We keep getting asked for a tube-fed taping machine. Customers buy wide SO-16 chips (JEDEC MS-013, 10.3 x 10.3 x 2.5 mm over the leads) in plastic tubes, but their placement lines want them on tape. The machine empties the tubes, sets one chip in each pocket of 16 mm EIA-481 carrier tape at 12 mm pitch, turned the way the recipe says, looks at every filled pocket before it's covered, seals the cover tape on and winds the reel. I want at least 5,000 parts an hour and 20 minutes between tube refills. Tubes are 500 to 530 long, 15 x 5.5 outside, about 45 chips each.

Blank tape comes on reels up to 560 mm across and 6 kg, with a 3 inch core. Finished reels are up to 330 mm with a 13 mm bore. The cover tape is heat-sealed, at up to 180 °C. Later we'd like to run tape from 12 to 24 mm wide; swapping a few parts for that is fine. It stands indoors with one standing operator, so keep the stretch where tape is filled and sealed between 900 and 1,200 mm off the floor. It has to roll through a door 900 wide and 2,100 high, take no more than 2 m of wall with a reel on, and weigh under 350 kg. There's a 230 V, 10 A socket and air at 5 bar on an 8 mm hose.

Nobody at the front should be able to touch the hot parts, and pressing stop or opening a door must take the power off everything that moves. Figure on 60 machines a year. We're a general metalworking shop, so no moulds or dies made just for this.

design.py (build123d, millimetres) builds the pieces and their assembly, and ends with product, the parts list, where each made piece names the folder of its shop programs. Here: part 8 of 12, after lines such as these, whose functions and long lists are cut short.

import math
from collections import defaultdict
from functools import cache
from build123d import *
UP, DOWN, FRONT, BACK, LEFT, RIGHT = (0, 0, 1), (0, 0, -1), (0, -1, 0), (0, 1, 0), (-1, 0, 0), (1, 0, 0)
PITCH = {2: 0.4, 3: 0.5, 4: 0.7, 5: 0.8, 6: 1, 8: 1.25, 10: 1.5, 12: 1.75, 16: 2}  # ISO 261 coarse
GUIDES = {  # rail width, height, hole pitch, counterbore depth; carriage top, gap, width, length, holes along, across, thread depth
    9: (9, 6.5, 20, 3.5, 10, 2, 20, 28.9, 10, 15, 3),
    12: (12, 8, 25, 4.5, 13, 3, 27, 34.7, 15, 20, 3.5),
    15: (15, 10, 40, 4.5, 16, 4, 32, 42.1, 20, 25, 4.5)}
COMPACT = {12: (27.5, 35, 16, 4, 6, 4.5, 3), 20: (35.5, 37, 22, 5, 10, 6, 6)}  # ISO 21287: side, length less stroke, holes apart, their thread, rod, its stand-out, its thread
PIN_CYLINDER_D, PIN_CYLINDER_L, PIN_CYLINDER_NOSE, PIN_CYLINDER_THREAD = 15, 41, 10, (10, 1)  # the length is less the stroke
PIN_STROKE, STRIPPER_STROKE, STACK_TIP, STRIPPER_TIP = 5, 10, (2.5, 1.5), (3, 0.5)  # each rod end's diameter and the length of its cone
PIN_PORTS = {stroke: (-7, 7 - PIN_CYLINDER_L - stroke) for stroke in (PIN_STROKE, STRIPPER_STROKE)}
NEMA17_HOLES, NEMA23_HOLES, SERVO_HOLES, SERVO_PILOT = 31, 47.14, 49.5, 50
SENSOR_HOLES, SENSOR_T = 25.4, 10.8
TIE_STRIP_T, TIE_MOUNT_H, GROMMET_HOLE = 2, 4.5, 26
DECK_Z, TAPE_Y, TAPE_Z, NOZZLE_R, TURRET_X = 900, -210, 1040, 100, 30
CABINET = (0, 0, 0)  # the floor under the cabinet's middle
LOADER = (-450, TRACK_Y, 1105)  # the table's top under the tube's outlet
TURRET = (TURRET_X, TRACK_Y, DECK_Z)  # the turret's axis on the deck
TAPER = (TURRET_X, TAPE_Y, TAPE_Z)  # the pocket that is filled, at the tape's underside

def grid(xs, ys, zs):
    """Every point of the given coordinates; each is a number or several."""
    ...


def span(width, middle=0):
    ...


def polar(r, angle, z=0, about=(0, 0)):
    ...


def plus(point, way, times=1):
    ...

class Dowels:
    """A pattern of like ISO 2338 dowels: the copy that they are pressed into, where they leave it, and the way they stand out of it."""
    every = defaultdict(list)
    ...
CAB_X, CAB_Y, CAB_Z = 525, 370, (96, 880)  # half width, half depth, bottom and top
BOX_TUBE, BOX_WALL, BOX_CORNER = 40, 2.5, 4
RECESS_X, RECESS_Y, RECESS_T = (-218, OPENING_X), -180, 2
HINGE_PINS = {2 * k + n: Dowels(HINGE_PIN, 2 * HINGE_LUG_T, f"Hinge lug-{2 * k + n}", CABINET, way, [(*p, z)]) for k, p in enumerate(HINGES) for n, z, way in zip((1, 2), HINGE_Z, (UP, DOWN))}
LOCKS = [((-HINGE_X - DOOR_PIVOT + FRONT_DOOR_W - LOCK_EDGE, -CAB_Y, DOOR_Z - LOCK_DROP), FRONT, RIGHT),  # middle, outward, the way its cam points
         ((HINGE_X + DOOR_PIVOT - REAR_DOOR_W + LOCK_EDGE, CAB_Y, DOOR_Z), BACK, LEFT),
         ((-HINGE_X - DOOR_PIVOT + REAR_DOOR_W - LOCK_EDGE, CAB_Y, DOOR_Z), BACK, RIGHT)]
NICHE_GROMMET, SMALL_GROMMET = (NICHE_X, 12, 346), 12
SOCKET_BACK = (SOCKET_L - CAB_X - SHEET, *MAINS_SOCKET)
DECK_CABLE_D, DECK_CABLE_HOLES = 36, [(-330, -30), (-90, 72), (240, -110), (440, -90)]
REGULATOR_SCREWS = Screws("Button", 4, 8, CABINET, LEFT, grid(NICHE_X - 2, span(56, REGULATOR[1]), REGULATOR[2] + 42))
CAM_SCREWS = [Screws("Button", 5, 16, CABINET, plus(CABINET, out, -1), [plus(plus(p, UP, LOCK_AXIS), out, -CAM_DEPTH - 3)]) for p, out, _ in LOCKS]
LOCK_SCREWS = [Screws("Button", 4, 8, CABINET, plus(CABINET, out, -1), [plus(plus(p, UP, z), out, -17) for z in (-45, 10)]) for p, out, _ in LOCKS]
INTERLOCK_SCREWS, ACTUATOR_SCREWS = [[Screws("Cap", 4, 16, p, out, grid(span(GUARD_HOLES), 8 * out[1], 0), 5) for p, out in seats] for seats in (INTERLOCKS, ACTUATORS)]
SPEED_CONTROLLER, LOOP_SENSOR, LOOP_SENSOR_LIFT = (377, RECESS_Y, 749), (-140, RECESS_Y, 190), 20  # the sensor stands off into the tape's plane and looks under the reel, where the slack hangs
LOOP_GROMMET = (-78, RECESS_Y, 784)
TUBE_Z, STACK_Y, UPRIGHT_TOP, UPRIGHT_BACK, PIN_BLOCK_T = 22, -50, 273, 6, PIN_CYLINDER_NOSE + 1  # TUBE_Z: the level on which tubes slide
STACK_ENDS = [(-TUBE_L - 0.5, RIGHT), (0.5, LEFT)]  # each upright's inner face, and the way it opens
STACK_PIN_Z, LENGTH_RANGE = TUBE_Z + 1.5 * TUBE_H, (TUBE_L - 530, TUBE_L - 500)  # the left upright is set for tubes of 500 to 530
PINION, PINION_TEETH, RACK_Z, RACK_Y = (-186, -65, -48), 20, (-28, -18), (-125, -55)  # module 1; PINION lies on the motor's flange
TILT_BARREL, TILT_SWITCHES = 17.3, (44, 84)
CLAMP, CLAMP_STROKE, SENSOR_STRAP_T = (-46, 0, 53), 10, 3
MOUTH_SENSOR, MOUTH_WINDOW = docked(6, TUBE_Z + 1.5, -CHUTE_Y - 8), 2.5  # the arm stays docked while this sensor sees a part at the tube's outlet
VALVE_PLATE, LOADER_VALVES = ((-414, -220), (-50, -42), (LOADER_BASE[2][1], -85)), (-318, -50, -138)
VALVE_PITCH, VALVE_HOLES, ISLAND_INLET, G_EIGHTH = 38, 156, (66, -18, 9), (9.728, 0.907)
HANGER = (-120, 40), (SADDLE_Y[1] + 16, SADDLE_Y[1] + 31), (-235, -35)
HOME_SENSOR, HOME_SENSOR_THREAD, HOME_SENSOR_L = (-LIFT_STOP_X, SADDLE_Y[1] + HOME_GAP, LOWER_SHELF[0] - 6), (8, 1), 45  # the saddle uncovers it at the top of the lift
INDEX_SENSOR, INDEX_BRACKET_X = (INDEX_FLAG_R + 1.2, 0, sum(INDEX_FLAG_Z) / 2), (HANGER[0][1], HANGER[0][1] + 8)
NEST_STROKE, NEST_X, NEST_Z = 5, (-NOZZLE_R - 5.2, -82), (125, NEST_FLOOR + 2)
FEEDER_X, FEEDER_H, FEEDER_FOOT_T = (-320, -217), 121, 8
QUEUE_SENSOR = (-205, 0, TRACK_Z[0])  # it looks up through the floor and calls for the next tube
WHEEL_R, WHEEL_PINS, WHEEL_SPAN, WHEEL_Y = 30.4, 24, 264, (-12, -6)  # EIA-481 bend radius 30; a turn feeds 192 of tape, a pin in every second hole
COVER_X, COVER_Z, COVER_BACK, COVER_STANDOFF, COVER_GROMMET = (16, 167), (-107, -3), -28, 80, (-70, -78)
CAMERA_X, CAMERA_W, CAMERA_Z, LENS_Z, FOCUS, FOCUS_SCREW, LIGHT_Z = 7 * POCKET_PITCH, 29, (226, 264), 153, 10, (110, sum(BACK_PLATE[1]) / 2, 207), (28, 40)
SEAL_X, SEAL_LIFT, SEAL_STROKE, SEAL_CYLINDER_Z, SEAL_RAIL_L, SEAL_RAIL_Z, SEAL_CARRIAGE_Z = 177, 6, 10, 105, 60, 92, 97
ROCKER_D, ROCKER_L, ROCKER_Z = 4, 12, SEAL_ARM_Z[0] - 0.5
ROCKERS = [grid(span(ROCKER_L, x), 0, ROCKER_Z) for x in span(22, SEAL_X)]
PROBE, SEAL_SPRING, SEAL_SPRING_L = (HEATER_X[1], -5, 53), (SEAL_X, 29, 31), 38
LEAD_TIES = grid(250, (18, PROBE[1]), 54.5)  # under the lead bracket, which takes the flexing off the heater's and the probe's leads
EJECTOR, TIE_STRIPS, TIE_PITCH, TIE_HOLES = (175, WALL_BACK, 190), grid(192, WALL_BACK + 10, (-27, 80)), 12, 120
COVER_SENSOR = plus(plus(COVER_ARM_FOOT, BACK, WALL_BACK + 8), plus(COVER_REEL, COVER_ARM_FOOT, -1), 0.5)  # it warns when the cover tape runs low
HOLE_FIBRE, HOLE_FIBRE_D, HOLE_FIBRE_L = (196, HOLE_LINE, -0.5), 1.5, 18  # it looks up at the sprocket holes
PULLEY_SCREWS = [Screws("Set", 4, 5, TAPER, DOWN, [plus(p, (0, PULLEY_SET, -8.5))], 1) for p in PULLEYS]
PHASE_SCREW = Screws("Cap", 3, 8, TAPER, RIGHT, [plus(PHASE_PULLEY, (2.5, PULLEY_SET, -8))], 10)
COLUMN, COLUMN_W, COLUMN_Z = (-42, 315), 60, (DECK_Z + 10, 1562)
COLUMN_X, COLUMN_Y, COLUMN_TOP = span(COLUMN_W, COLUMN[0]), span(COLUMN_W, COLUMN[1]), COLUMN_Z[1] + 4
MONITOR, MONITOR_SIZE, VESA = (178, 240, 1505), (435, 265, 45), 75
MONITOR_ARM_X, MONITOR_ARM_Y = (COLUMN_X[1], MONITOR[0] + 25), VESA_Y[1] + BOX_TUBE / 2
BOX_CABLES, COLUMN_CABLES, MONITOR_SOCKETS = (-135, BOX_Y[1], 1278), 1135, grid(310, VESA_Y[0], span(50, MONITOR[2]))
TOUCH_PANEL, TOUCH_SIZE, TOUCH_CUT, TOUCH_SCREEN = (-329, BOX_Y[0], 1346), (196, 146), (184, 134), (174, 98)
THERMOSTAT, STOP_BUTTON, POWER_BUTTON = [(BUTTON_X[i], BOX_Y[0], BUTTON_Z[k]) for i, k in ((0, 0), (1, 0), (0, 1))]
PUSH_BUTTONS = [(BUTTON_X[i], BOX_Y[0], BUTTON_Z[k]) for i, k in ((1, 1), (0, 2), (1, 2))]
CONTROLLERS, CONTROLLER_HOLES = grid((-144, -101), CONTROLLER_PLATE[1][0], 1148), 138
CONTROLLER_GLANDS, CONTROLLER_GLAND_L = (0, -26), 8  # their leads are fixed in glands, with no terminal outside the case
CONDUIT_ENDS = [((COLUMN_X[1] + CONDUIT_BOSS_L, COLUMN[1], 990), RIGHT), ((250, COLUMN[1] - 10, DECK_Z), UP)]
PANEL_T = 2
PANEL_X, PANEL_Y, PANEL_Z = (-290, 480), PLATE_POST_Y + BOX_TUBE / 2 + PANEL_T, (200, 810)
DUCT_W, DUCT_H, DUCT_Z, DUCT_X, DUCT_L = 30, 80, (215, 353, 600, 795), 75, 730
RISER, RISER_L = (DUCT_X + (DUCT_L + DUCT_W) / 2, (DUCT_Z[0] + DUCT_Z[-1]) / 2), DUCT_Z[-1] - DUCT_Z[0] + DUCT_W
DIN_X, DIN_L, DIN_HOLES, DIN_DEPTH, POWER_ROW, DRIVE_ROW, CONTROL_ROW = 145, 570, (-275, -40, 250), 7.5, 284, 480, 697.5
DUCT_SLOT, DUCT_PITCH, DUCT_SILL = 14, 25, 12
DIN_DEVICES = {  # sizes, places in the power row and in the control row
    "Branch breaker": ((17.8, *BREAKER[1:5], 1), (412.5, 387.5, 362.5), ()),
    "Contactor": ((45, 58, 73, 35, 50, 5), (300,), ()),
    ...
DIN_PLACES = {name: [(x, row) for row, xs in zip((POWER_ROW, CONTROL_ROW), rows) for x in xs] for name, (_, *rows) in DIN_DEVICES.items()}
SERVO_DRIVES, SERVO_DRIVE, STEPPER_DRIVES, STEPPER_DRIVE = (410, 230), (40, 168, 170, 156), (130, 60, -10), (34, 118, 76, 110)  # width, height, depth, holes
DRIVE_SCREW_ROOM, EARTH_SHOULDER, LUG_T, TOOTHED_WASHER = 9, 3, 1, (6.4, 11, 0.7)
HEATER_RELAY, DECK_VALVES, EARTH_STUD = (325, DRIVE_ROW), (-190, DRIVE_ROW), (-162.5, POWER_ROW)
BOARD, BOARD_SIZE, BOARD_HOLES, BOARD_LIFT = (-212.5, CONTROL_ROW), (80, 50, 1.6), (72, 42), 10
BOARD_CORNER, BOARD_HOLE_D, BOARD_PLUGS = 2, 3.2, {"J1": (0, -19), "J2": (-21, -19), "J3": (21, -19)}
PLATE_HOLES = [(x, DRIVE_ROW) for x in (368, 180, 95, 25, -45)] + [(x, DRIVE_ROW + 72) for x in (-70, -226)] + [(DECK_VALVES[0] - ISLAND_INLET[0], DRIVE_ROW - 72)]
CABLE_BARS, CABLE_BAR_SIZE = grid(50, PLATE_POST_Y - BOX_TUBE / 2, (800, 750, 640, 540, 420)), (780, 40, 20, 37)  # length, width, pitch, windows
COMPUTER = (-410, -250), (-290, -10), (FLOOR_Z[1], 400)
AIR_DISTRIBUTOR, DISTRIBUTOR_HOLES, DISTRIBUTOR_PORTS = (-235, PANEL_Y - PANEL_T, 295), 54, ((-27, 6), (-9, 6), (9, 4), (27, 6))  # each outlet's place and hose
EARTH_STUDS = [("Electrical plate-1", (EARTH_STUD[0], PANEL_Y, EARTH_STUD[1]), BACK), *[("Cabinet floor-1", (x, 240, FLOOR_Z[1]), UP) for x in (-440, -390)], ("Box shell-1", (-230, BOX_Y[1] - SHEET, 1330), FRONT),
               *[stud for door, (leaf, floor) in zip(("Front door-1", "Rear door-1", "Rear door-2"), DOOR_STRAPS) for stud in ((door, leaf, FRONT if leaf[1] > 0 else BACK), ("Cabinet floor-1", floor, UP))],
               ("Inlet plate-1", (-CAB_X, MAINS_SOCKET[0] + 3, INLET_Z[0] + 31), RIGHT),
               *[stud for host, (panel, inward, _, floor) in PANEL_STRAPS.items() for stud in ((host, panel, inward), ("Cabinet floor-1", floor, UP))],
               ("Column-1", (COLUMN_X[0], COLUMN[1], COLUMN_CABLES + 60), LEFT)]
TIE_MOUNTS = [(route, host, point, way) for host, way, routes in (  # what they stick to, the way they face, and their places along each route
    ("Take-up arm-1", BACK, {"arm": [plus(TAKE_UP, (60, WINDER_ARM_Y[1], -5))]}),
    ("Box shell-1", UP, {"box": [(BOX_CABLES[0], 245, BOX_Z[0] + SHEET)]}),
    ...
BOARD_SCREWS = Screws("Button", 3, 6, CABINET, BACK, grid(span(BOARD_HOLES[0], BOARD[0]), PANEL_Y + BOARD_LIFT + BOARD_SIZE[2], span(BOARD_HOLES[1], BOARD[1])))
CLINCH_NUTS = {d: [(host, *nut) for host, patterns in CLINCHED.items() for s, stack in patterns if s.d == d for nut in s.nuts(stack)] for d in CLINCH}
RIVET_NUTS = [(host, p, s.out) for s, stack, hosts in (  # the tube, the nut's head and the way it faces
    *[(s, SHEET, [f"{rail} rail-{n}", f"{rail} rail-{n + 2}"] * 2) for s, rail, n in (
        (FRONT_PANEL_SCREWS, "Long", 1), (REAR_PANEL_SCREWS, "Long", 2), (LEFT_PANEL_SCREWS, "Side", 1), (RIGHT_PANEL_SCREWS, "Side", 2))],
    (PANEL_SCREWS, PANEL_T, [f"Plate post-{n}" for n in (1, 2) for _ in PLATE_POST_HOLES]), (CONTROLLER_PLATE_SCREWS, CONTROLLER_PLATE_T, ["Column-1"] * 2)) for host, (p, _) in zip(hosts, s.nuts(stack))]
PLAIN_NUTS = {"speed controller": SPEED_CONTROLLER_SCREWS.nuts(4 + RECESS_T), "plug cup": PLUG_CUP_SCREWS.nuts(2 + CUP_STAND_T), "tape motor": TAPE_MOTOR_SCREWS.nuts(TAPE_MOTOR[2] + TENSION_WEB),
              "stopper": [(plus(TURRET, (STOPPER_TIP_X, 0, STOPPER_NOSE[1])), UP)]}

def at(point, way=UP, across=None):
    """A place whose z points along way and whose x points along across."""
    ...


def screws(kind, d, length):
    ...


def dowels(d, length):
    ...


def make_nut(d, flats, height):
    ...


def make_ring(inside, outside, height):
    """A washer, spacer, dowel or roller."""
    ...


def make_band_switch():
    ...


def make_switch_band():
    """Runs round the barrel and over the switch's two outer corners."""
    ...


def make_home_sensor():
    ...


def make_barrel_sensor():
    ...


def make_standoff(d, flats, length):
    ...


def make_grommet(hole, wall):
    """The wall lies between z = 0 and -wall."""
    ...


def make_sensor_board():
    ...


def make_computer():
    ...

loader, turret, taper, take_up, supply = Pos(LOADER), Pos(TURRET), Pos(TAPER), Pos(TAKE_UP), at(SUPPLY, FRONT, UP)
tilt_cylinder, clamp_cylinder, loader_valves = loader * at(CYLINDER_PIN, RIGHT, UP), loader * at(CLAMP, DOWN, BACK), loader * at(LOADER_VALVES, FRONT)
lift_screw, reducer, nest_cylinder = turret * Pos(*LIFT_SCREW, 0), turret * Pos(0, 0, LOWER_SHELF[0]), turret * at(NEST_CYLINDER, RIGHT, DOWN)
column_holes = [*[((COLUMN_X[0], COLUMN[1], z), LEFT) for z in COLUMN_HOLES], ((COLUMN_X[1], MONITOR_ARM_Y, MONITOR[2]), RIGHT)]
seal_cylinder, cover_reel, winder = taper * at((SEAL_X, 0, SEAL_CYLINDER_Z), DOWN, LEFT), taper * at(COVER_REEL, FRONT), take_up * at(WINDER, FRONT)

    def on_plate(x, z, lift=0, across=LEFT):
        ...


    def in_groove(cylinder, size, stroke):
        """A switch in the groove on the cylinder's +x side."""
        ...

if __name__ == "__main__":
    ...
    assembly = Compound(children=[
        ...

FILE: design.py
        *[at(plus(p, way, (PANEL_T - BOX_WALL) / 2), way) * make_grommet(GROMMET_HOLE, PANEL_T) for p, way in column_holes],  # Plate grommet
        *[Pos(x, y, DECK_Z) * make_grommet(DECK_CABLE_D, DECK_Z - CAB_Z[1]) for x, y in DECK_CABLE_HOLES],  # Deck grommet
        at(NICHE_GROMMET, LEFT) * make_grommet(SMALL_GROMMET, RECESS_T),  # Small grommet-1
        at(LOOP_GROMMET, FRONT) * make_grommet(SMALL_GROMMET, RECESS_T),  # Small grommet-2
        taper * at((COVER_X[0], *COVER_GROMMET), LEFT) * make_grommet(SMALL_GROMMET, RECESS_T),  # Small grommet-3
        *[on_plate(x, z) * make_standoff(3, 5.5, BOARD_LIFT) for x, _, z in BOARD_SCREWS.seats],  # Short standoff
        *[at(plus(LOOP_SENSOR, (0, -lift, z)), FRONT) * make_standoff(3, 5.5, BOARD_LIFT) for lift in range(0, LOOP_SENSOR_LIFT, BOARD_LIFT) for z in span(SENSOR_HOLES)],  # Short standoff
        on_plate(*BOARD, BOARD_LIFT) * make_sensor_board(),  # Sensor board-1
        Pos(CABINET) * make_computer(),  # Computer-1
        *[in_groove(*cylinder) for cylinder in ((clamp_cylinder, 12, CLAMP_STROKE), (nest_cylinder * Rot(0, 0, 180), 12, NEST_STROKE), (seal_cylinder * Rot(0, 0, 180), 20, SEAL_STROKE))],  # Cylinder switch
        *[tilt_cylinder * Location((0, 0, z), 180) * make_band_switch() for z in TILT_SWITCHES],  # Band switch
        *[tilt_cylinder * Location((0, 0, z), 180) * make_switch_band() for z in TILT_SWITCHES],  # Switch band
        turret * at(HOME_SENSOR, BACK) * make_home_sensor(),  # Home sensor-1
        turret * at((HOME_SENSOR[0], HANGER[1][1], HOME_SENSOR[2]), BACK) * make_nut(HOME_SENSOR_THREAD[0], 13, 4),  # Home sensor nut-1
        turret * at(INDEX_SENSOR, RIGHT) * make_home_sensor(),  # Home sensor-2
        turret * at((INDEX_BRACKET_X[1], *INDEX_SENSOR[1:]), RIGHT) * make_nut(HOME_SENSOR_THREAD[0], 13, 4),  # Home sensor nut-2
        turret * at(QUEUE_SENSOR, DOWN) * make_barrel_sensor(),  # Barrel sensor-1
        taper * at(COVER_SENSOR, BACK) * make_barrel_sensor(),  # Barrel sensor-2
        loader * at(MOUTH_SENSOR, FRONT) * make_barrel_sensor(),  # Barrel sensor-3
        taper * at(HOLE_FIBRE, DOWN) * make_ring(0, HOLE_FIBRE_D, HOLE_FIBRE_L),  # Hole fibre head-1

        *dowels(4, 12),  # Dowel 4x12
        *[taper * at(p, RIGHT) * make_ring(0, ROCKER_D, ROCKER_L) for p, _ in ROCKERS],  # Dowel 4x12
        *dowels(6, 16),  # Dowel 6x16
        *dowels(6, 24),  # Dowel 6x24
        *screws("Button", 3, 6),  # Button screw M3x6
        *screws("Button", 4, 8),  # Button screw M4x8
        *screws("Button", 5, 16),  # Button screw M5x16
        *screws("Button", 6, 12),  # Button screw M6x12
        *screws("Cap", 3, 8),  # Cap screw M3x8
        *screws("Cap", 3, 12),  # Cap screw M3x12
        *screws("Cap", 3, 16),  # Cap screw M3x16
        *screws("Cap", 4, 12),  # Cap screw M4x12
        *screws("Cap", 4, 16),  # Cap screw M4x16
        *screws("Cap", 4, 20),  # Cap screw M4x20
        *screws("Cap", 4, 25),  # Cap screw M4x25
        *screws("Cap", 4, 45),  # Cap screw M4x45
        *screws("Cap", 5, 16),  # Cap screw M5x16
        *screws("Cap", 5, 20),  # Cap screw M5x20
        *screws("Cap", 6, 20),  # Cap screw M6x20
        *screws("Cap", 6, 45),  # Cap screw M6x45
        *screws("Cap", 8, 25),  # Cap screw M8x25
        *screws("Countersunk", 4, 12),  # Countersunk screw M4x12
        *screws("Set", 4, 5),  # Set screw M4x5
        *screws("Set", 5, 10),  # Set screw M5x10
    ])

    def made(material, finish, *names, **more):
        return {name: {"folder": name.lower().replace(" ", "_").replace("-", "_"), "material": material, "finish": finish, **more} for name in names}

    def bought(what, material, finish, grams, *threads, **more):
        return {"bought": what, "material": material, "finish": finish, "grams": grams, **({"threads": [t for some in threads for t in some]} if threads else {}), **more}

    def female(d, way, depth, *mouths, pitch=None, male=False):
        return [{"male": male, "d": d, "pitch": pitch or PITCH[d], "from": mouth, "to": plus(mouth, way, depth)} for mouth in mouths]

    def male(d, way, length, start, pitch=None):
        return female(d, way, length, start, pitch=pitch, male=True)

    def guide(name, size, length):
        what, (top, _, _, _, along, across, deep) = f"profile rail and carriage miniature {size}, standard, {length} long", GUIDES[size][4:]
        return {f"{name} rail": bought(what, "bearing steel", "ground steel", round(length * size ** 2 * 0.0046)),
                f"{name} carriage": bought(what, "bearing steel", "ground steel", {9: 16, 12: 34, 15: 59}[size], female(3, DOWN, deep, *grid(span(along), span(across), top)))}

    def compact(name, size, stroke):
        what, (side, dead, holes, thread, _, out, rod) = f"double-acting compact air cylinder, bore {size}, stroke {stroke}, tapped at both ends", COMPACT[size]
        ends = [female(thread, way, 2 * thread, *grid(span(holes), span(holes), z)) for way, z in ((DOWN, 0), (UP, -dead - stroke))]
        return {f"{name} cylinder": bought(what, "aluminium", "aluminium", 6.5 * size, *ends, female(5, BACK, 4.5, *grid(0, -side / 2, (-6, 6 - dead - stroke)))),
                f"{name} cylinder rod": bought(what, "stainless steel", "chrome", size, female(rod, DOWN, 2 * rod + 2, (0, 0, out)))}

    def pin_cylinder(name, stroke, end, *threads):
        what, ports = f"panel-mount air cylinder 10 x {stroke}, double-acting, nose M10 x 1, {end}", female(5, LEFT, 4.2, *grid(PIN_CYLINDER_D / 2, 0, PIN_PORTS[stroke]))
        return {f"{name} cylinder": bought(what, "aluminium", "aluminium", 26, male(10, UP, PIN_CYLINDER_NOSE, (0, 0, 0), 1), ports), f"{name} cylinder rod": bought(what, "stainless steel", "chrome", 6, *threads)}

    def stepper(name, what, grams, shaft_grams, *threads):
        return {f"{name} motor": bought(what, "die-cast aluminium", "black paint", round(0.98 * grams), *threads),
                f"{name} motor shaft": bought(what, "stainless steel 303", "ground steel", shaft_grams)}

    def some(name, *numbers):
        return [f"{name}-{n}" for n in numbers]

    def every(name, count):
        return some(name, *range(1, count + 1))

    def put(way, travel, *names):
        return {"put": names, "from": way, "travel": travel}

    def screw_in(*patterns):
        return [put(s.out, s.length + s.sink + 1, *s.names) for s in patterns]

    def group(name, first, *steps):
        return {"group": name, "steps": [{"put": [first] if isinstance(first, str) else first}, *steps]}

    def joint(name, kind, on, point, axis, ends=None, module=CABINET, **more):
        return {"name": name, "type": kind, "on": on, "moves": name, "at": plus(point, module), "axis": axis, **({"range": ends} if ends else {}), **more}

    def stops(name, values, *between):
        return [{"joint": name, "at": value, "between": between} for value in values]

    ALUMINIUM, STEEL, SHEET_STEEL, STAINLESS, TOOL_STEEL = "aluminium 6061-T6", "mild steel S235", "steel DC01", "stainless steel 304", "tool steel O1"
    ALLOY_STEEL, WHITE = "alloy steel 42CrMo4", "#e4e5e9 paint"
    NEMA17_THREADS = female(3, DOWN, 4.5, *grid(span(NEMA17_HOLES), span(NEMA17_HOLES), 0))
    DOORS = [("front door", "Front door-1"), ("right rear door", "Rear door-1"), ("left rear door", "Rear door-2")]

    def bearing(number, n):
        return f"Bearing {number} outer ring-{n}", f"Bearing {number} inner ring-{n}"

    def seated(number, n, housing, shaft):
        return [[copy, seat, "press"] for copy, seat in zip(bearing(number, n), (housing, shaft))]

    def hang_door(k):
        out, inward, low, high = LOCKS[k][1], CAM_SCREWS[k].out, 2 * k + 1, 2 * k + 2
        return [put(out, 30, DOORS[k][1]), *earthed(DOORS[k][1]), put(inward, 10, f"Switch lug-{k + 4}"), put(inward, 10, f"Door interlock-{k + 4}"), *screw_in(ACTUATOR_SCREWS[k]),
                put(inward, 20, *some("Hinge washer", low, high)), put(DOWN, 20, *HINGE_PINS[low].names), put(UP, 20, *HINGE_PINS[high].names),
                put(out, 30, f"Lock body-{k + 1}", f"Lock handle-{k + 1}"), put(inward, 25, f"Lock clamp-{k + 1}"), put(inward, 10, f"Lock cam-{k + 1}"), *screw_in(LOCK_SCREWS[k], CAM_SCREWS[k])]

    def motor(name):
        return f"{name} motor-1", f"{name} motor shaft-1"

    def valve_island(n):
        return f"Valve island-{n}", *[f"Valve coil-{4 * n - k}" for k in range(4)]

    ROCKER_PINS = some("Dowel 4x12", *[len(Dowels.every[4, 12]) + n for n in (1, 2)])
    SHUTTLE_FEED = math.pi * PINION_TEETH / 360

    def wheel_pins(n):
        return every("Wheel pin", n * WHEEL_PINS)[-WHEEL_PINS:]

    WHEEL_NAMES = [(1, "entry wheel"), (2, "exit wheel")]
    WHEEL_PULLEYS = {1: ["Pulley-1", *PULLEY_SCREWS[0].names], 2: ["Phase pulley-1", *PHASE_SCREW.names]}
    PIN_WAYS = [(-y, 0, -x) for x, y, _ in (polar(1, 360 * k / WHEEL_PINS) for k in range(WHEEL_PINS))]

    def unit(what, material, parts):
        threads = {"Stop button": 22, "Power button": 22, "Push button": 19}
        return {name: bought(what, material, finish, grams, *([male(threads[name], DOWN, 12, (0, 0, 0), 1)] if name in threads else [])) for name, (finish, grams) in parts.items()}

    RAIL_DEVICES = [(f"{name}-{n}", f"Mounting rail-{1 + (row == CONTROL_ROW)}") for row, _, name, n in sorted((row, x, name, n) for name, places in DIN_PLACES.items() for n, (x, row) in enumerate(places, 1))]
    GROMMETS = {"Electrical plate-1": every("Plate grommet", len(PLATE_HOLES)), "Box shell-1": ["Plate grommet-9"], "Column-1": some("Plate grommet", 10, 11, 12, 13), "Motor cover-1": ["Small grommet-3"],
                "Niche-1": ["Small grommet-1"], "Recess-1": ["Small grommet-2"], "Left panel-1": every("Panel blank", 2), "Left deck-1": ["Deck grommet-1"], "Right deck-1": some("Deck grommet", 2, 3, 4)}

    EARTH_PARTS = ("Earth stud", "Earth washer", "Earth nut")

    def earthed(host):
        studs = {n: way for n, (on, _, way) in enumerate(EARTH_STUDS, 1) if on == host}
        return [put(studs[min(studs)], 18, *some(name, *studs)) for name in EARTH_PARTS]

    SET_NUTS = {"Clinch nut M3": CLINCH_NUTS[3], "Clinch nut M4": CLINCH_NUTS[4], "Rivet nut": RIVET_NUTS}

    def set_nuts(*hosts):
        """The steps that set clinch and rivet nuts in these pieces."""
        facing = defaultdict(list)
        for name, nuts in SET_NUTS.items():
            for n, (host, _, way) in enumerate(nuts, 1):
                facing[way] += [f"{name}-{n}"] * (host in hosts)
        return [put(way, 15, *names) for way, names in facing.items() if names]

    def plain_nuts(place):
        return [f"Nut M4-{n}" for n, where in enumerate((where for where, nuts in PLAIN_NUTS.items() for _ in nuts), 1) if where == place]

    def tie_mounts(*hosts, aside=None):
        """The steps that stick the tie mounts on these pieces; aside holds the further moves of those that face a wall."""
        facing = defaultdict(list)
        for n, (_, host, _, way) in enumerate(TIE_MOUNTS, 1):
            facing[way] += [f"Tie mount-{n}"] * (host in hosts)
        return [{"put": names, "path": [plus(CABINET, way, 10), *aside]} if aside else put(way, 10, *names) for way, names in facing.items() if names]

    WIRED_AFTER = REGULATOR_SCREWS.names[-1]

    def end(copy, module, point, out, by="fitting", **more):
        return {"on": copy, "by": by, "at": plus(point, module), "out": out, **more}

    def via(module, *points):
        return [plus(point, module) for point in points]

    def tie(copy, module, point, along):
        return {"tie": copy, "at": plus(point, module), "along": along}

    def free_lengths(name):
        return iter(FREE_LENGTHS.get(name) or FREE_LENGTHS.get(name.rstrip(" 0123456789"), ()))

    def line(name, cable, start, finish, *way):
        """One hose or cable; way holds the points that it is led through and its holds."""
        return loom(name, {"a": start, "b": finish}, [["a", *way, "b"]], cables=[("a", "b", cable)])

    def nodes_of(way):
        return [item["at"] if isinstance(item, dict) else item for item in way]

    def loom(name, ends, ways, wires=(), cables=(), covers=None, duct=lambda point: None, after=WIRED_AFTER):
        """A branched harness. Each way is a chain of ends (by name), holds and points; ways that share a point part there.
        A wire is net, size, amps and the ends that it links in turn; a cable is its two ends and its kind.
        A run that passes two places of a cover is covered, one that lies in a duct is dressed."""
        used = {e for _, _, _, *stops in wires for e in stops} | {e for *stops, _ in cables for e in stops}
        ties, links = {item["at"]: item for way in ways for item in way if isinstance(item, dict)}, defaultdict(dict)
        for way in ways:
            nodes = nodes_of(way)
            for a, b in zip(nodes, nodes[1:]):
                links[a][b] = links[b][a] = True
        while idle := [node for node in links if len(links[node]) < 2 and node not in used]:
            for other in links.pop(idle[0]):
                del links[other][idle[0]]
        forks = [node for node in links if node in ties or len(links[node]) > 2]
        names = {**{e: e for e in ends if e in used}, **{node: f"t{n}" for n, node in enumerate(forks, 1)}}
        beyond = {node: ([ends[e]["at"] for e in links[node] if e in ends] + [p for p in links[node] if p not in ends])[-1] for node in forks if node not in ties}
        holds = {names[node]: ties.get(node) or {"at": node, "along": tuple(Vector(plus(beyond[node], node, -1)).normalized())} for node in forks}
        runs, lengths = [], free_lengths(name)
        for start in names:
            for onward in [node for node, unlaid in links[start].items() if unlaid]:
                chain = [start, onward]
                while chain[-1] not in names:
                    chain.append(next(node for node in links[chain[-1]] if node != chain[-2]))
                links[chain[-1]][chain[-2]] = False
                points, cover = [ends[node].get("at") if node in ends else node for node in chain], [kind for kind, places in (covers or {}).items() if len({*nodes_of(places)} & {*chain}) > 1]
                shares = defaultdict(float)
                for leg in filter(all, zip(points, points[1:])):
                    shares[all(map(duct, leg)) and duct(tuple((p + q) / 2 for p, q in zip(*leg)))] += math.dist(*leg)
                dressed, lies_in = any(map(duct, chain)), next((copy for copy, share in shares.items() if share > sum(shares.values()) / 2), None)
                runs.append({"via": [names[start], 0 if dressed else next(lengths, 0), *chain[1:-1], names[chain[-1]]],
                             **({"cover": cover[0]} if cover else {}), **({"dressed": True} if dressed else {}), **({"in": lies_in} if lies_in else {})})
        taken, listed = defaultdict(int), []
        for net, size, amps, *stops in wires:
            for stop in stops:
                taken[stop] += 1
            listed += [[net, f"{a}.{taken[a]}", f"{b}.{taken[b]}", size, amps] for a, b in zip(stops, stops[1:])]
        jackets = []
        for a, b, kind in cables:
            cores = [[net, str(taken[a] + k), str(taken[b] + k), *rest] for k, (net, *rest) in enumerate(kind.get("cores", ()), 1)]
            taken[a], taken[b] = taken[a] + len(cores), taken[b] + len(cores)
            jackets.append({"from": a, "to": b, **kind, **({"cores": cores} if cores else {})})
        return {"name": name, "after": after, "ends": {e: ends[e] for e in ends if e in used}, "holds": holds, "runs": runs, "wires": listed, "cables": jackets}

    def duct_at(point):
        if isinstance(point, tuple) and PANEL_Y < point[1] < PANEL_Y + DUCT_H and point[0] > DUCT_X - DUCT_L / 2:
            return "Riser duct-1" if point[0] == RISER[0] else f"Duct-{DUCT_Z.index(point[2]) + 1}" if point[2] in DUCT_Z else None

    def slot(x):
        return DUCT_X + DUCT_PITCH * (math.floor((x - DUCT_X) / DUCT_PITCH) + 0.5)

    def ducted(ends, lift, *entries, head=None):
        """Ways from terminals on the plate through the nearest slot into the ducts, and along these to the riser; entries are further ways that end in a duct.
        head is where the top duct's way leaves the riser, if not at its middle."""
        y, ways = PANEL_Y + lift, list(entries)
        for name, terminal_end in ends.items():
            (x, level, z), way = terminal_end["at"], terminal_end["out"][2]
            duct_z = min((v for v in DUCT_Z if way * (v - z) > 0), key=lambda v: abs(v - z))
            ways.append([name, *[(slot(x), level, duct_z - way * DUCT_W / 2)] * ((x, level) != (slot(x), y)), (slot(x), y, duct_z)])
        riser = [*grid(RISER[0], y, DUCT_Z[:-1]), head or (RISER[0], y, DUCT_Z[-1])]
        return [*ways, *[sorted({corner, *[way[-1] for way in ways if way[-1][2] == z]}) for z, corner in zip(DUCT_Z, riser)], riser]

    def cable(kind, d, amps, **cores):
        return {"kind": kind, "d": d, **({"cores": [(net, colour, amps) for net, colour in cores.items()]} if cores else {"amps": amps})}

    STOUT_LEAD, THIN_LEAD, FLEX_LEAD = ("3x0.25 cable", 3.5), ("3x0.14 cable", 2.8), ("3x0.14 flex cable", 2.8)

    def sensor_lead(name, lead=STOUT_LEAD, to="inputs"):
        return name, to, cable(*lead, 0.03, **{"P24": "brown", name.upper(): "black", "GND": "blue"})

    def through_deck(hole, dx, dy):
        return grid(DECK_CABLE_HOLES[hole][0] + dx, DECK_CABLE_HOLES[hole][1] + dy, (DECK_Z + 5, CAB_Z[1] - 10))

    def on_bars(x, d, *numbers, side=BACK):
        """Ties that lead a run up or down across cable bars."""
        return [tie(f"Cable bar-{n}", CABINET, plus((x, CABLE_BARS[n - 1][1] - TIE_STRIP_T / 2, CABLE_BARS[n - 1][2]), side, (TIE_STRIP_T + d) / 2 + 0.2), DOWN) for n in numbers]

    def along_bar(n, edge, d, *xs):
        """Ties along the front of a cable bar's upper or lower edge."""
        _, y, z = plus(CABLE_BARS[n - 1], edge, 12)
        return [tie(f"Cable bar-{n}", CABINET, (x, y - TIE_STRIP_T - 0.2 - d / 2, z), RIGHT) for x in xs]

    def on_strip(bridge, d, n=1):
        return tie(f"Tie strip-{n}", TAPER, plus(TIE_STRIPS[n - 1], (TIE_PITCH * (bridge - 2.5), 2.2 + d / 2, 0)), DOWN)

    def on_lead_bracket(k, d):
        return tie("Lead bracket-1", TAPER, plus(LEAD_TIES[k], DOWN, 0.2 + d / 2), RIGHT)

    def through_plate(hole, dx=0, dz=0):
        return grid(PLATE_HOLES[hole][0] + dx, (PANEL_Y - 15, PANEL_Y + 25), PLATE_HOLES[hole][1] + dz)

    def over_plate(x, lift=30, onward=0):
        """Over the plate's edge and through a slot into the top duct."""
        return [(x, PANEL_Y - 10, PANEL_Z[1] + 22), (x, PANEL_Y + lift, DUCT_Z[-1] + DUCT_W / 2 + 2), (x + onward, PANEL_Y + lift, DUCT_Z[-1])]

    def under_plate(x):
        return [(x, PANEL_Y - 5, PANEL_Z[0] - 35), (x, TERMINAL_Y, DUCT_Z[0])]

    def terminal(copy, x, way=UP, lift=30, row=RIGHT, pitch=3.5):
        """Ferrules in the upper or lower terminals of a device on the plate."""
        name, _, n = copy.rpartition("-")
        screwed_on = {"Servo drive": SERVO_DRIVE[3] - DRIVE_SCREW_ROOM, "Stepper drive": STEPPER_DRIVE[3] - DRIVE_SCREW_ROOM, "Heater relay": 60}
        height, level = (screwed_on[name], DRIVE_ROW) if name in screwed_on else (DIN_DEVICES[name][0][1], DIN_PLACES[name][int(n) - 1][1])
        return end(copy, CABINET, (x, PANEL_Y + lift, level + way[2] * height / 2), way, "ferrule", row=row, pitch=pitch)

    def poles(copy, way, tier, first, last):
        """Ferrules in neighbouring poles of one tier; poles count from the left, tiers from the plate."""
        name, _, n = copy.rpartition("-")
        width, count = DIN_DEVICES[name][0][0:6:5]
        return terminal(copy, round(DIN_PLACES[name][int(n) - 1][0] + (first + last - count - 1) * width / count / 2, 2), way, TIER_LIFTS[tier - 1], pitch=round(width / count, 2))

    def narrow(copy, way=UP, lift=30):
        name, _, n = copy.rpartition("-")
        return terminal(copy, DIN_PLACES[name][int(n) - 1][0], way, lift, BACK, 6)

    def lug(n, way):
        _, point, axis = EARTH_STUDS[n - 1]
        return end(f"Earth stud-{n}", CABINET, plus(point, axis, EARTH_SHOULDER), way, "ring M6", row=axis)

    def on_mounts(route, along, d):
        return [tie(f"Tie mount-{n}", CABINET, plus(point, way, TIE_MOUNT_H + 0.2 + d / 2), along) for n, (name, _, point, way) in enumerate(TIE_MOUNTS, 1) if name == route]

    def drive_plug(kind, n, level, by):
        x, (_, _, depth, holes) = (SERVO_DRIVES[n - 1], SERVO_DRIVE) if kind == "Servo" else (STEPPER_DRIVES[n - 1], STEPPER_DRIVE)
        return end(f"{kind} drive-{n}", CABINET, (x, PANEL_Y + depth, DRIVE_ROW + 0.3 * level * holes), BACK, by, row=UP, fitted_in_place=True, keyed="label")

    # With its coil off a valve feeds its upper outlet, port 1: pins, nest and fork are withdrawn, the arm level, the sealer up, the jets shut and the tube held
    def loader_outlet(valve, port):
        return end("Valve island-1", LOADER, plus(LOADER_VALVES, ((valve - 2.5) * VALVE_PITCH, -57, (-14, 4)[port])), FRONT)

    def deck_outlet(valve, port):
        return end("Valve island-2", CABINET, (DECK_VALVES[0] - (valve - 6.5) * VALVE_PITCH, PANEL_Y + 57, DRIVE_ROW + (-14, 4)[port]), BACK)

    def stack_port(side, port):
        x, way = STACK_ENDS[side]
        return end(f"Throttle-{2 * side + port + 1}", LOADER, (x + way[0] * (PIN_PORTS[PIN_STROKE][port] - UPRIGHT_BACK - PIN_BLOCK_T), STACK_Y - 17, STACK_PIN_Z + 15), FRONT)

    TERMINAL_Y = PANEL_Y + 30
    CLEAR_HOSE, BLACK_HOSE, VACUUM_HOSE = [{"kind": f"{colour} PU hose {d}x{inside}", "d": d} for colour, d, inside in (("clear", 4, 2.5), ("black", 4, 2.5), ("clear", 8, 5))]
    STEPPER_CABLE = cable("4x0.5 cable", 6, 2.8, A1="black", A2="green", B1="red", B2="blue")
    SERVO_LINES = [("power", cable("4x0.5 screened flex cable", 6.4, 2.8, U="red", V="white", W="black", PE="green-yellow"), 36, -1, "pluggable 5.08 4"),  # socket's height on the motor, level on the drive
                   ("encoder", cable("4x0.25 screened flex cable", 5.2, 0.1, P5="red", M5="black", DA="blue", DB="white"), 11, 1, "pluggable 3.81 4")]
    MAINS_CORES = {"L3": "brown", "N": "blue", "PE": "green-yellow"}
    AIR_HOSES = {d: {"kind": f"black PU hose {d}x{inside}", "d": d} for d, inside in ((8, 5), (6, 4))}
    EARTH = "1.5 mm2 green-yellow"

    # The wiring of the electrical plate
    WIRE_LIFT, CABLE_LIFT = 22, 44  # single wires lie low in the ducts, the console's cables above them
    TIER_LIFTS = (WIRE_LIFT, (WIRE_LIFT + CABLE_LIFT) / 2, CABLE_LIFT)
    MODULE_LIFT, SENSOR_LIFT, OUTFEED_LIFT = 18, 28, 36  # the lanes of the top duct
    PLATE_ENDS = {name: terminal(copy, x, way, WIRE_LIFT) for name, (copy, x, way) in {
        **{f"breaker{n}_{side}": (f"Branch breaker-{n}", x, way) for n, x in enumerate(DIN_DEVICES["Branch breaker"][1], 1) for side, way in (("in", UP), ("out", DOWN))},
        **{f"{name}_{side}": (f"Terminal-{n}", DIN_DEVICES["Terminal"][1][n - 1] + s * DUCT_PITCH / 2, way) for n, name in enumerate(("mains", "servos", "switched", "permanent", "drives"), 1)
           for side, s, way in (("a", 1, UP), ("b", -1, UP), ("feed", 1, DOWN))},
        "earth": ("Earth terminal-1", -12.5, UP), "plate_earth": ("Earth terminal-1", -12.5, DOWN), "supply_in": ("Power supply-1", 412.5, DOWN), "supply_out": ("Power supply-1", 387.5, UP),
        "controls_feed": ("Terminal-6", 312.5, UP), "controls_a": ("Terminal-6", 316, DOWN), "controls_b": ("Terminal-6", 296, DOWN), "controls_c": ("Terminal-6", 296, UP),
        "heat_load": ("Heater relay-1", 337.5, DOWN),
        **{f"{kind.lower()}{n}_{side}": (f"{kind} drive-{n}", x, way) for kind, places in (("Servo", SERVO_DRIVES), ("Stepper", STEPPER_DRIVES)) for n, x in enumerate(places, 1)
           for side, way in (("supply", DOWN), ("signal", UP))}}.items()}
    PLATE_ENDS |= {name: narrow(copy, way, WIRE_LIFT) for name, (copy, way) in {
        **{f"{name.lower()}_fuse_{side}": (f"{name} fuse-1", way) for name in ("Drive", "Control") for side, way in (("in", UP), ("out", DOWN))},
        "heater": ("Field terminal-1", UP), "dump": ("Field terminal-2", UP),
        "hole_fibre": ("Fibre amplifier-1", DOWN), "part_fibre": ("Fibre amplifier-2", DOWN)}.items()}
    STRIP_POLES = {"door1": (1, 1, 4), "door2": (1, 5, 8), "door3": (2, 1, 4), "stop": (2, 5, 8), "reset": (3, 1, 6)}  # each cable above, its links below
    PLATE_ENDS |= {f"{name}_link": poles("Terminal-7", DOWN, *place) for name, place in STRIP_POLES.items()}
    PLATE_ENDS |= {name: poles(copy, *place) for copy, places in {
        "Contactor-1": {"contactor_coil": (UP, 1, 1, 3), "contactor_out": (UP, 1, 4, 5), "contactor_dc": (DOWN, 1, 1, 1), "contactor_return": (DOWN, 1, 2, 3), "contactor_in": (DOWN, 1, 4, 5)},
        "Controller-1": {"plc_steppers": (DOWN, 1, 2, 11), "plc_servos": (DOWN, 1, 18, 23), "plc": (DOWN, 1, 25, 29)},
        "Controller extension-1": {"plc_valves": (DOWN, 1, 1, 8), "plc_relays": (DOWN, 1, 9, 17)},
        "Safety relay-1": {"safety_feed": (UP, 1, 1, 4), "safety_channels": (UP, 2, 1, 4), "safety": (DOWN, 1, 1, 4), "safety_reset": (DOWN, 2, 1, 3)},
        "Safety relay-2": {"guard_contacts": (UP, 1, 1, 4), "guard": (DOWN, 1, 1, 3), "guard_channels": (DOWN, 2, 1, 4)}}.items() for name, place in places.items()}
    PLATE_ENDS |= {f"relay{n}": narrow(f"Interface relay-{n}", DOWN) for n in (1, 2, 3)}
    PLATE_ENDS |= {f"valve{n}": end(f"Valve coil-{n}", CABINET, (DECK_VALVES[0] - (n - 6.5) * VALVE_PITCH, PANEL_Y + 30, DRIVE_ROW + 50), UP, "lead", row=RIGHT, pitch=3) for n in (5, 6, 7, 8)}
    BOARD_ENDS = {ref: {"board": "Sensor board-1", "ref": ref, "out": BACK, "keyed": "coding pegs"} for ref in BOARD_PLUGS}
    BOARD_WAYS = [[ref, (BOARD[0] - x, PANEL_Y + 50, BOARD[1] + y - 20), *grid(slot(BOARD[0] - x), PANEL_Y + WIRE_LIFT, (DUCT_Z[2] + DUCT_W / 2, DUCT_Z[2]))] for ref, (x, y) in BOARD_PLUGS.items()]
    STUD_WAY = ["stud", *grid(EARTH_STUD[0], PANEL_Y + WIRE_LIFT, (DUCT_Z[0] + DUCT_W / 2, DUCT_Z[0]))]

    DOOR_CHAIN = ["guard_channels", "door1_link", "door2_link", "door3_link", "guard_channels"]  # each channel runs through the three switches in turn
    PLATE_WIRES = {  # net, size, amps, and the ends that it links
        "Branch circuits": [
            ("L1", "1.5 mm2 brown", 2.6, "breaker1_out", "contactor_in"), ("L2", "0.75 mm2 brown", 0.7, "breaker2_out", "contactor_in"), ("L3", "0.75 mm2 brown", 2.2, "breaker3_out", "permanent_feed"),
            ("P24K", "0.75 mm2 red", 4, "contactor_dc", "drives_feed")],
        "Plate earth": [("PE", EARTH, 0, "plate_earth", "stud")],
        "Supply output": [("V24", "1.5 mm2 red", 6.5, "supply_out", "drive_fuse_in", "control_fuse_in"), ("GND", "1.5 mm2 blue", 6.5, "supply_out", "controls_feed")],
        "Plate wiring": [
            # Mains
            ("L", "1.5 mm2 brown", 5.5, "mains_a", "breaker3_in", "breaker2_in", "breaker1_in"), ("N", "1.5 mm2 blue", 5.5, "mains_b", "servos_a", "switched_a", "permanent_a"),
            ("PE", EARTH, 0, "earth", "permanent_a", "switched_a", "servos_a", "mains_b"), ("L1K", "1.5 mm2 brown", 2.6, "contactor_out", "servos_a"), ("L2K", "0.75 mm2 brown", 0.7, "contactor_out", "switched_a"),
            *[(net, f"0.75 mm2 {colour}", amps, "servos_b", f"servo{n}_supply") for n in (1, 2) for net, colour, amps in (("L1K", "brown", 1.7), ("N", "blue", 1.7), ("PE", "green-yellow", 0))],
            *[(net, f"0.75 mm2 {colour}", 1.2 * (net != "PE"), "permanent_b", "supply_in") for net, colour in MAINS_CORES.items()],
            ("L2K", "0.75 mm2 brown", 0.45, "switched_b", "heat_load"), ("H", "0.75 mm2 black", 0.45, "heat_load", "heater"), ("N", "0.75 mm2 blue", 0.45, "switched_b", "heater"),
            ("PE", "0.75 mm2 green-yellow", 0, "switched_b", "heater"),
            # 24 V for the drives, behind the contactor
            ("F24", "0.75 mm2 red", 4, "drive_fuse_out", "contactor_coil"), ("GND", "0.75 mm2 blue", 4, "controls_a", "drives_a"),
            *[(net, f"0.5 mm2 {colour}", 1.1, "drives_a", f"stepper{n}_supply") for n in (1, 2, 3) for net, colour in (("P24K", "red"), ("GND", "blue"))],
            *[(net, f"0.5 mm2 {colour}", 0.7, "drives_b", "relay1", "relay2", "relay3") for net, colour in (("P24K", "red"), ("GND", "blue"))], ("GND", "0.5 mm2 blue", 0.13, "drives_b", "dump"),
            # 24 V for the controls
            ("P24", "0.75 mm2 red", 2.5, "control_fuse_out", "controls_a"),
            *[(net, f"0.5 mm2 {colour}", amps, *stops) for amps, *stops in ((1.8, "controls_a", "plc", "plc_relays"), (0.1, "controls_b", "J1"))
              for net, colour in (("P24", "red"), ("GND", "blue"))],
            # Safety: the door relay's contacts lie in both channels of the stop relay, which switches the contactor, the servos' safe torque off and the dump valve
            *[(f"DOORS_{channel}{k}", "0.25 mm2 orange", 0.02, *DOOR_CHAIN[k:k + 2]) for channel in "AB" for k in range(len(DOOR_CHAIN) - 1)], ("SHUT", "0.25 mm2 white", 0.01, "guard", "plc_relays"),
            *[(net, "0.25 mm2 orange", 0.03, *stops) for n in (1, 2) for net, *stops in (
                (f"S{n}1", "safety_channels", "stop_link"), (f"STOP{n}", "stop_link", "guard_contacts"), (f"CHANNEL{n}", "guard_contacts", "safety_channels"))],
            *[("P24", "0.5 mm2 red", amps, "controls_c", "safety_feed") for amps in (0.15, 0.06, 0.13)],
            ("COIL", "0.5 mm2 orange", 0.15, "safety", "contactor_coil"), ("GND", "0.5 mm2 blue", 0.15, "drives_b", "contactor_return"),
            ("STO", "0.25 mm2 orange", 0.06, "safety", "servo2_signal", "servo1_signal"), ("AIR", "0.5 mm2 orange", 0.13, "safety", "dump"),
            # The on key and the contactor's mirror contact close the reset loop; the off key breaks the stop relay's supply
            *[(net, "0.25 mm2 orange", 0.03, *stops) for net, *stops in (("S33", "safety_reset", "reset_link"), ("S34", "reset_link", "contactor_coil"), ("MIRROR", "contactor_return", "safety_reset"))],
            ("P24", "0.5 mm2 red", 0.2, "controls_b", "guard", "reset_link"), ("HOLD", "0.25 mm2 orange", 0.1, "reset_link", "safety_feed"),
            ("READY", "0.25 mm2 white", 0.02, "reset_link", "safety_reset", "plc"), ("GND", "0.5 mm2 blue", 0.2, "controls_b", "safety", "guard", "reset_link"),
            # Signals
            *[(net, f"0.25 mm2 {colour}", 0.02, "plc_servos", f"servo{n}_signal") for n in (1, 2) for net, colour in ((f"STEP{n}", "yellow"), (f"DIR{n}", "green"), ("GND", "blue"))],
            *[(f"ALARM{n}", "0.25 mm2 white", 0.01, "plc", f"servo{n}_signal") for n in (1, 2)], ("ZERO", "0.25 mm2 white", 0.01, "plc_steppers", "stepper3_signal"),
            *[(net, f"0.25 mm2 {colour}", 0.02, "plc_steppers", f"stepper{n}_signal") for n in (1, 2, 3) for net, colour in ((f"STEP{n + 2}", "yellow"), (f"DIR{n + 2}", "green"), ("GND", "blue"))],
            *[(f"RELAY{n}", "0.25 mm2 grey", 0.01, "plc_relays", f"relay{n}") for n in (1, 2, 3)], *[(net, "0.25 mm2 white", 0.01, "plc_relays", "J1") for net in ("HOLE", "PART", "CLEAR")],
            *[(net, f"0.25 mm2 {colour}", 0.1, "plc_valves", f"valve{n}") for n in (5, 6, 7, 8) for net, colour in ((f"VALVE{n}", "red"), ("GND", "black"))],
            *[(net, f"0.25 mm2 {colour}", 0.04, ref, f"{what.lower()}_fibre") for ref, what in (("J2", "HOLE"), ("J3", "PART")) for net, colour in (("P24", "brown"), (f"{what}_IN", "black"), ("GND", "blue"))]]}

    # The console's wiring runs down the column and through the conduit; branches under the deck reach feeder, ring light and probe.
    BOX_FORK, DECK_FORK, RISER_MOUTH, RISER_FORK = (-165, 215, 1320), *on_mounts("console", polar(1, -35), 21), *grid(RISER[0], PANEL_Y + CABLE_LIFT, (DUCT_Z[-1] + 20, DUCT_Z[-1] + 7))
    COLUMN_FORKS, CONDUIT_BOW = grid(*COLUMN, (MONITOR[2] - 50, BOX_CABLES[2] - 50, COLUMN_CABLES - 45)), (150, COLUMN[1] - 5, 1010)
    ARM_FORK, BOX_BRIDGE = *on_mounts("monitor", LEFT, 9), (BOX_CABLES[0] + 14, COLUMN[1] - 8, BOX_CABLES[2])
    PROBE_END = plus(PROBE, RIGHT, 14)
    BOX_ENDS = {"touch": end("Touch panel-1", TOUCH_PANEL, (50, 34, -30), BACK, "pluggable 3.81 4", row=RIGHT, fitted_in_place=True), "box_earth": lug(4, RIGHT),
                **{name: end(copy, point, (0, depth, 0), BACK, "ferrule", row=RIGHT, pitch=3) for name, copy, point, depth in (
                    ("stop", "Stop button-1", STOP_BUTTON, 55), ("power", "Power button-1", POWER_BUTTON, 45), *[(f"button{n}", f"Push button-{n}", p, 30) for n, p in enumerate(PUSH_BUTTONS, 1)],
                    *[(f"thermostat_{what}", "Temperature controller-1", plus(THERMOSTAT, UP, z), 80) for what, z in (("mains", 15), ("output", 0), ("probe", -15))])}}
    COLUMN_ENDS = {"tower": end("Tower base-1", CABINET, (*COLUMN, COLUMN_TOP), DOWN, "spring", row=RIGHT, pitch=1.6), "column_earth": lug(len(EARTH_STUDS), DOWN),
                   **{name: end("Monitor-1", CABINET, p, BACK, plug, row=RIGHT, fitted_in_place=name == "video") for name, p, plug in zip(("video", "monitor"), MONITOR_SOCKETS, ("D-sub 15", "C13"))},
                   **{f"{name.lower()}_{side}": end(f"{name} controller-1", p, (0, CONTROLLER_GLAND_L, z), BACK, "mould") for name, p in zip(("Feeder", "Light"), CONTROLLERS) for side, z in zip(("in", "out"), CONTROLLER_GLANDS)}}
    FIELD_ENDS = {"feeder": end("Feeder-1", TURRET, (FEEDER_X[1] - 25, 30, 32), BACK, "M12 power 3", fitted_in_place=True), "probe": end("Temperature probe-1", TAPER, PROBE_END, RIGHT, "mould"),
                  "light": end("Ring light-1", TAPER, (CAMERA_X + 17, 0, LIGHT_Z[1]), UP, "JST PH 2", row=BACK),
                  "computer": end("Computer-1", CABINET, (-270, COMPUTER[1][1], 340), BACK, "D-sub 15", row=UP, fitted_in_place=True)}
    CONSOLE_TERMINALS = {name: terminal(copy, x, UP, lift) for name, (copy, x, lift) in {
        "controls": ("Terminal-6", 312.5, CABLE_LIFT), "heat_control": ("Heater relay-1", 312.5, 18), "switched": ("Terminal-3", 137.5, CABLE_LIFT), "permanent_a": ("Terminal-4", 87.5, CABLE_LIFT),
        "permanent_b": ("Terminal-4", 62.5, CABLE_LIFT), "earth": ("Earth terminal-1", -12.5, CABLE_LIFT - 6)}.items()}
    CONSOLE_TERMINALS |= {"plc_buttons": poles("Controller-1", UP, 2, 11, 15), "plc_serial": poles("Controller-1", UP, 2, 19, 22), "plc_tower": poles("Controller extension-1", UP, 3, 10, 14),
                          **{f"safety_{name}": poles("Terminal-7", UP, *STRIP_POLES[name]) for name in ("stop", "reset")}}
    CONDUIT_HOLDS = [{"by": f"Conduit gland-{n}", "at": plus(p, way, 6), "along": way} for n, (p, way) in enumerate(CONDUIT_ENDS, 1)]
    PROBE_TRUNK = [on_strip(6, 6), *through_deck(2, 10, 4), *on_mounts("probe", BACK, 6), (255, 250, 835), (268, 280, 828), DECK_FORK]
    CONSOLE_COVERS = {"grey conduit 23": CONDUIT_HOLDS, "grey spiral": [BOX_CABLES, BOX_BRIDGE], "braid": [*COLUMN_FORKS, *CONDUIT_HOLDS, *PROBE_TRUNK, RISER_MOUTH]}
    CONSOLE_WAYS = [
        *[[name, BOX_FORK] for name in BOX_ENDS], *[[name, plus(p, (-40, 60, 0)), ARM_FORK] for name, p in zip(("video", "monitor"), MONITOR_SOCKETS)],
        [BOX_FORK, (BOX_CABLES[0] - 10, 198, 1282), *on_mounts("box", BACK, 13), BOX_CABLES, BOX_BRIDGE, (COLUMN_X[0], COLUMN[1], BOX_CABLES[2]), COLUMN_FORKS[1]],
        [ARM_FORK, (COLUMN_X[1], MONITOR_ARM_Y, MONITOR[2]), COLUMN_FORKS[0]],
        *[[f"{name}_{side}", (COLUMN_X[0] - 6, COLUMN[1], COLUMN_CABLES)] for name in ("feeder", "light") for side in ("in", "out")], [(COLUMN_X[0] - 6, COLUMN[1], COLUMN_CABLES), COLUMN_FORKS[2]],
        ["column_earth", (COLUMN_X[0] - 24, COLUMN[1], COLUMN_CABLES + 16), (COLUMN_X[0] - 6, COLUMN[1], COLUMN_CABLES)],
        ["tower", *COLUMN_FORKS, CONDUIT_HOLDS[0], CONDUIT_BOW, CONDUIT_HOLDS[1], DECK_FORK],
        ["probe", on_lead_bracket(1, 3), *via(TAPER, (304, 40, 52), (262, 84, 36)), *PROBE_TRUNK], ["light", *via(TAPER, (108, 18, 70), (116, 54, 62)), *on_mounts("light", RIGHT, 3.5), plus(TAPER, (212, 65, 40)), PROBE_TRUNK[0]],
        *ducted(CONSOLE_TERMINALS, CABLE_LIFT, [DECK_FORK, (410, 190, 858), RISER_MOUTH, RISER_FORK],
                ["feeder", *on_mounts("feeder", BACK, 5), (-190, 75, 915), (-125, 86, 932), *through_deck(1, -3, 11), *over_plate(-90, CABLE_LIFT, 32)],
                ["computer", *on_bars(-260, 5, 5, 4, 3), (-315, 110, 745), *grid((-310, -280), PANEL_Y + CABLE_LIFT, DUCT_Z[-1])], head=RISER_FORK)]
    CONSOLE_WIRES = [
        ("P24", "0.25 mm2 red", 0.04, "plc_buttons", "button1", "button2", "button3", "thermostat_output"),
        *[(net, "0.25 mm2 white", 0.01, "plc_buttons", source) for net, source in (("START", "button1"), ("PAUSE", "button2"), ("RESET", "button3"), ("HOT", "thermostat_output"))],
        ("SSR+", "0.25 mm2 red", 0.02, "thermostat_output", "heat_control"), ("SSR-", "0.25 mm2 black", 0.02, "thermostat_output", "heat_control"), ("PE", EARTH, 0, "box_earth", "column_earth", "earth")]
    CONSOLE_CABLES = [
        ("stop", "safety_stop", cable("4x0.14 cable", 3.7, 0.03, S11="white", STOP1="brown", S21="green", STOP2="yellow")),
        ("power", "safety_reset", cable("6x0.14 cable", 4.3, 0.1, S33="green", S34="yellow", P24="brown", HOLD="pink", READY="grey", GND="white")),
        ("touch", "plc_serial", cable("4x0.25 screened cable", 5.2, 0.4, P24="red", GND="black", DA="blue", DB="white")),
        ("thermostat_mains", "permanent_a", cable("2x0.75 cable", 5, 0.03, L3="brown", N="blue")), ("monitor", "permanent_b", cable("3x0.75 cable", 5.7, 0.1, **MAINS_CORES)),
        ("thermostat_probe", "probe", cable("2x0.22 type K thermocouple flex cable", 3, 0, KP="green", KN="white")), ("video", "computer", cable("black VGA cable", 5, 0.05)),
        ("tower", "plc_tower", cable("5x0.25 cable", 4.8, 0.05, RED="red", AMBER="yellow", GREEN="green", HORN="grey", GND="black")),
        ("feeder_in", "switched", cable("3x0.75 cable", 5.7, 0.1, L2K="brown", N="blue", PE="green-yellow")), ("feeder_out", "feeder", cable("3x0.5 cable", 5, 0.1, F1="brown", F2="blue", PE="green-yellow")),
        ("light_in", "controls", cable("2x0.25 cable", 3.5, 0.1, P24="brown", GND="blue")), ("light_out", "light", cable("2x0.25 cable", 3.5, 0.1, LEDP="red", LEDN="black"))]

    INLET_FORK, EARTH_FORK = (-480, 205, 155), (-462, 205, 158)

    def socket_pins(rise):
        return end("Mains socket-1", (0, 0, rise), SOCKET_BACK, RIGHT, "solder", row=BACK, pitch=8)

    def distributor_outlet(k):
        return end("Air distributor-1", AIR_DISTRIBUTOR, (DISTRIBUTOR_PORTS[k][0], -8, 20), UP)
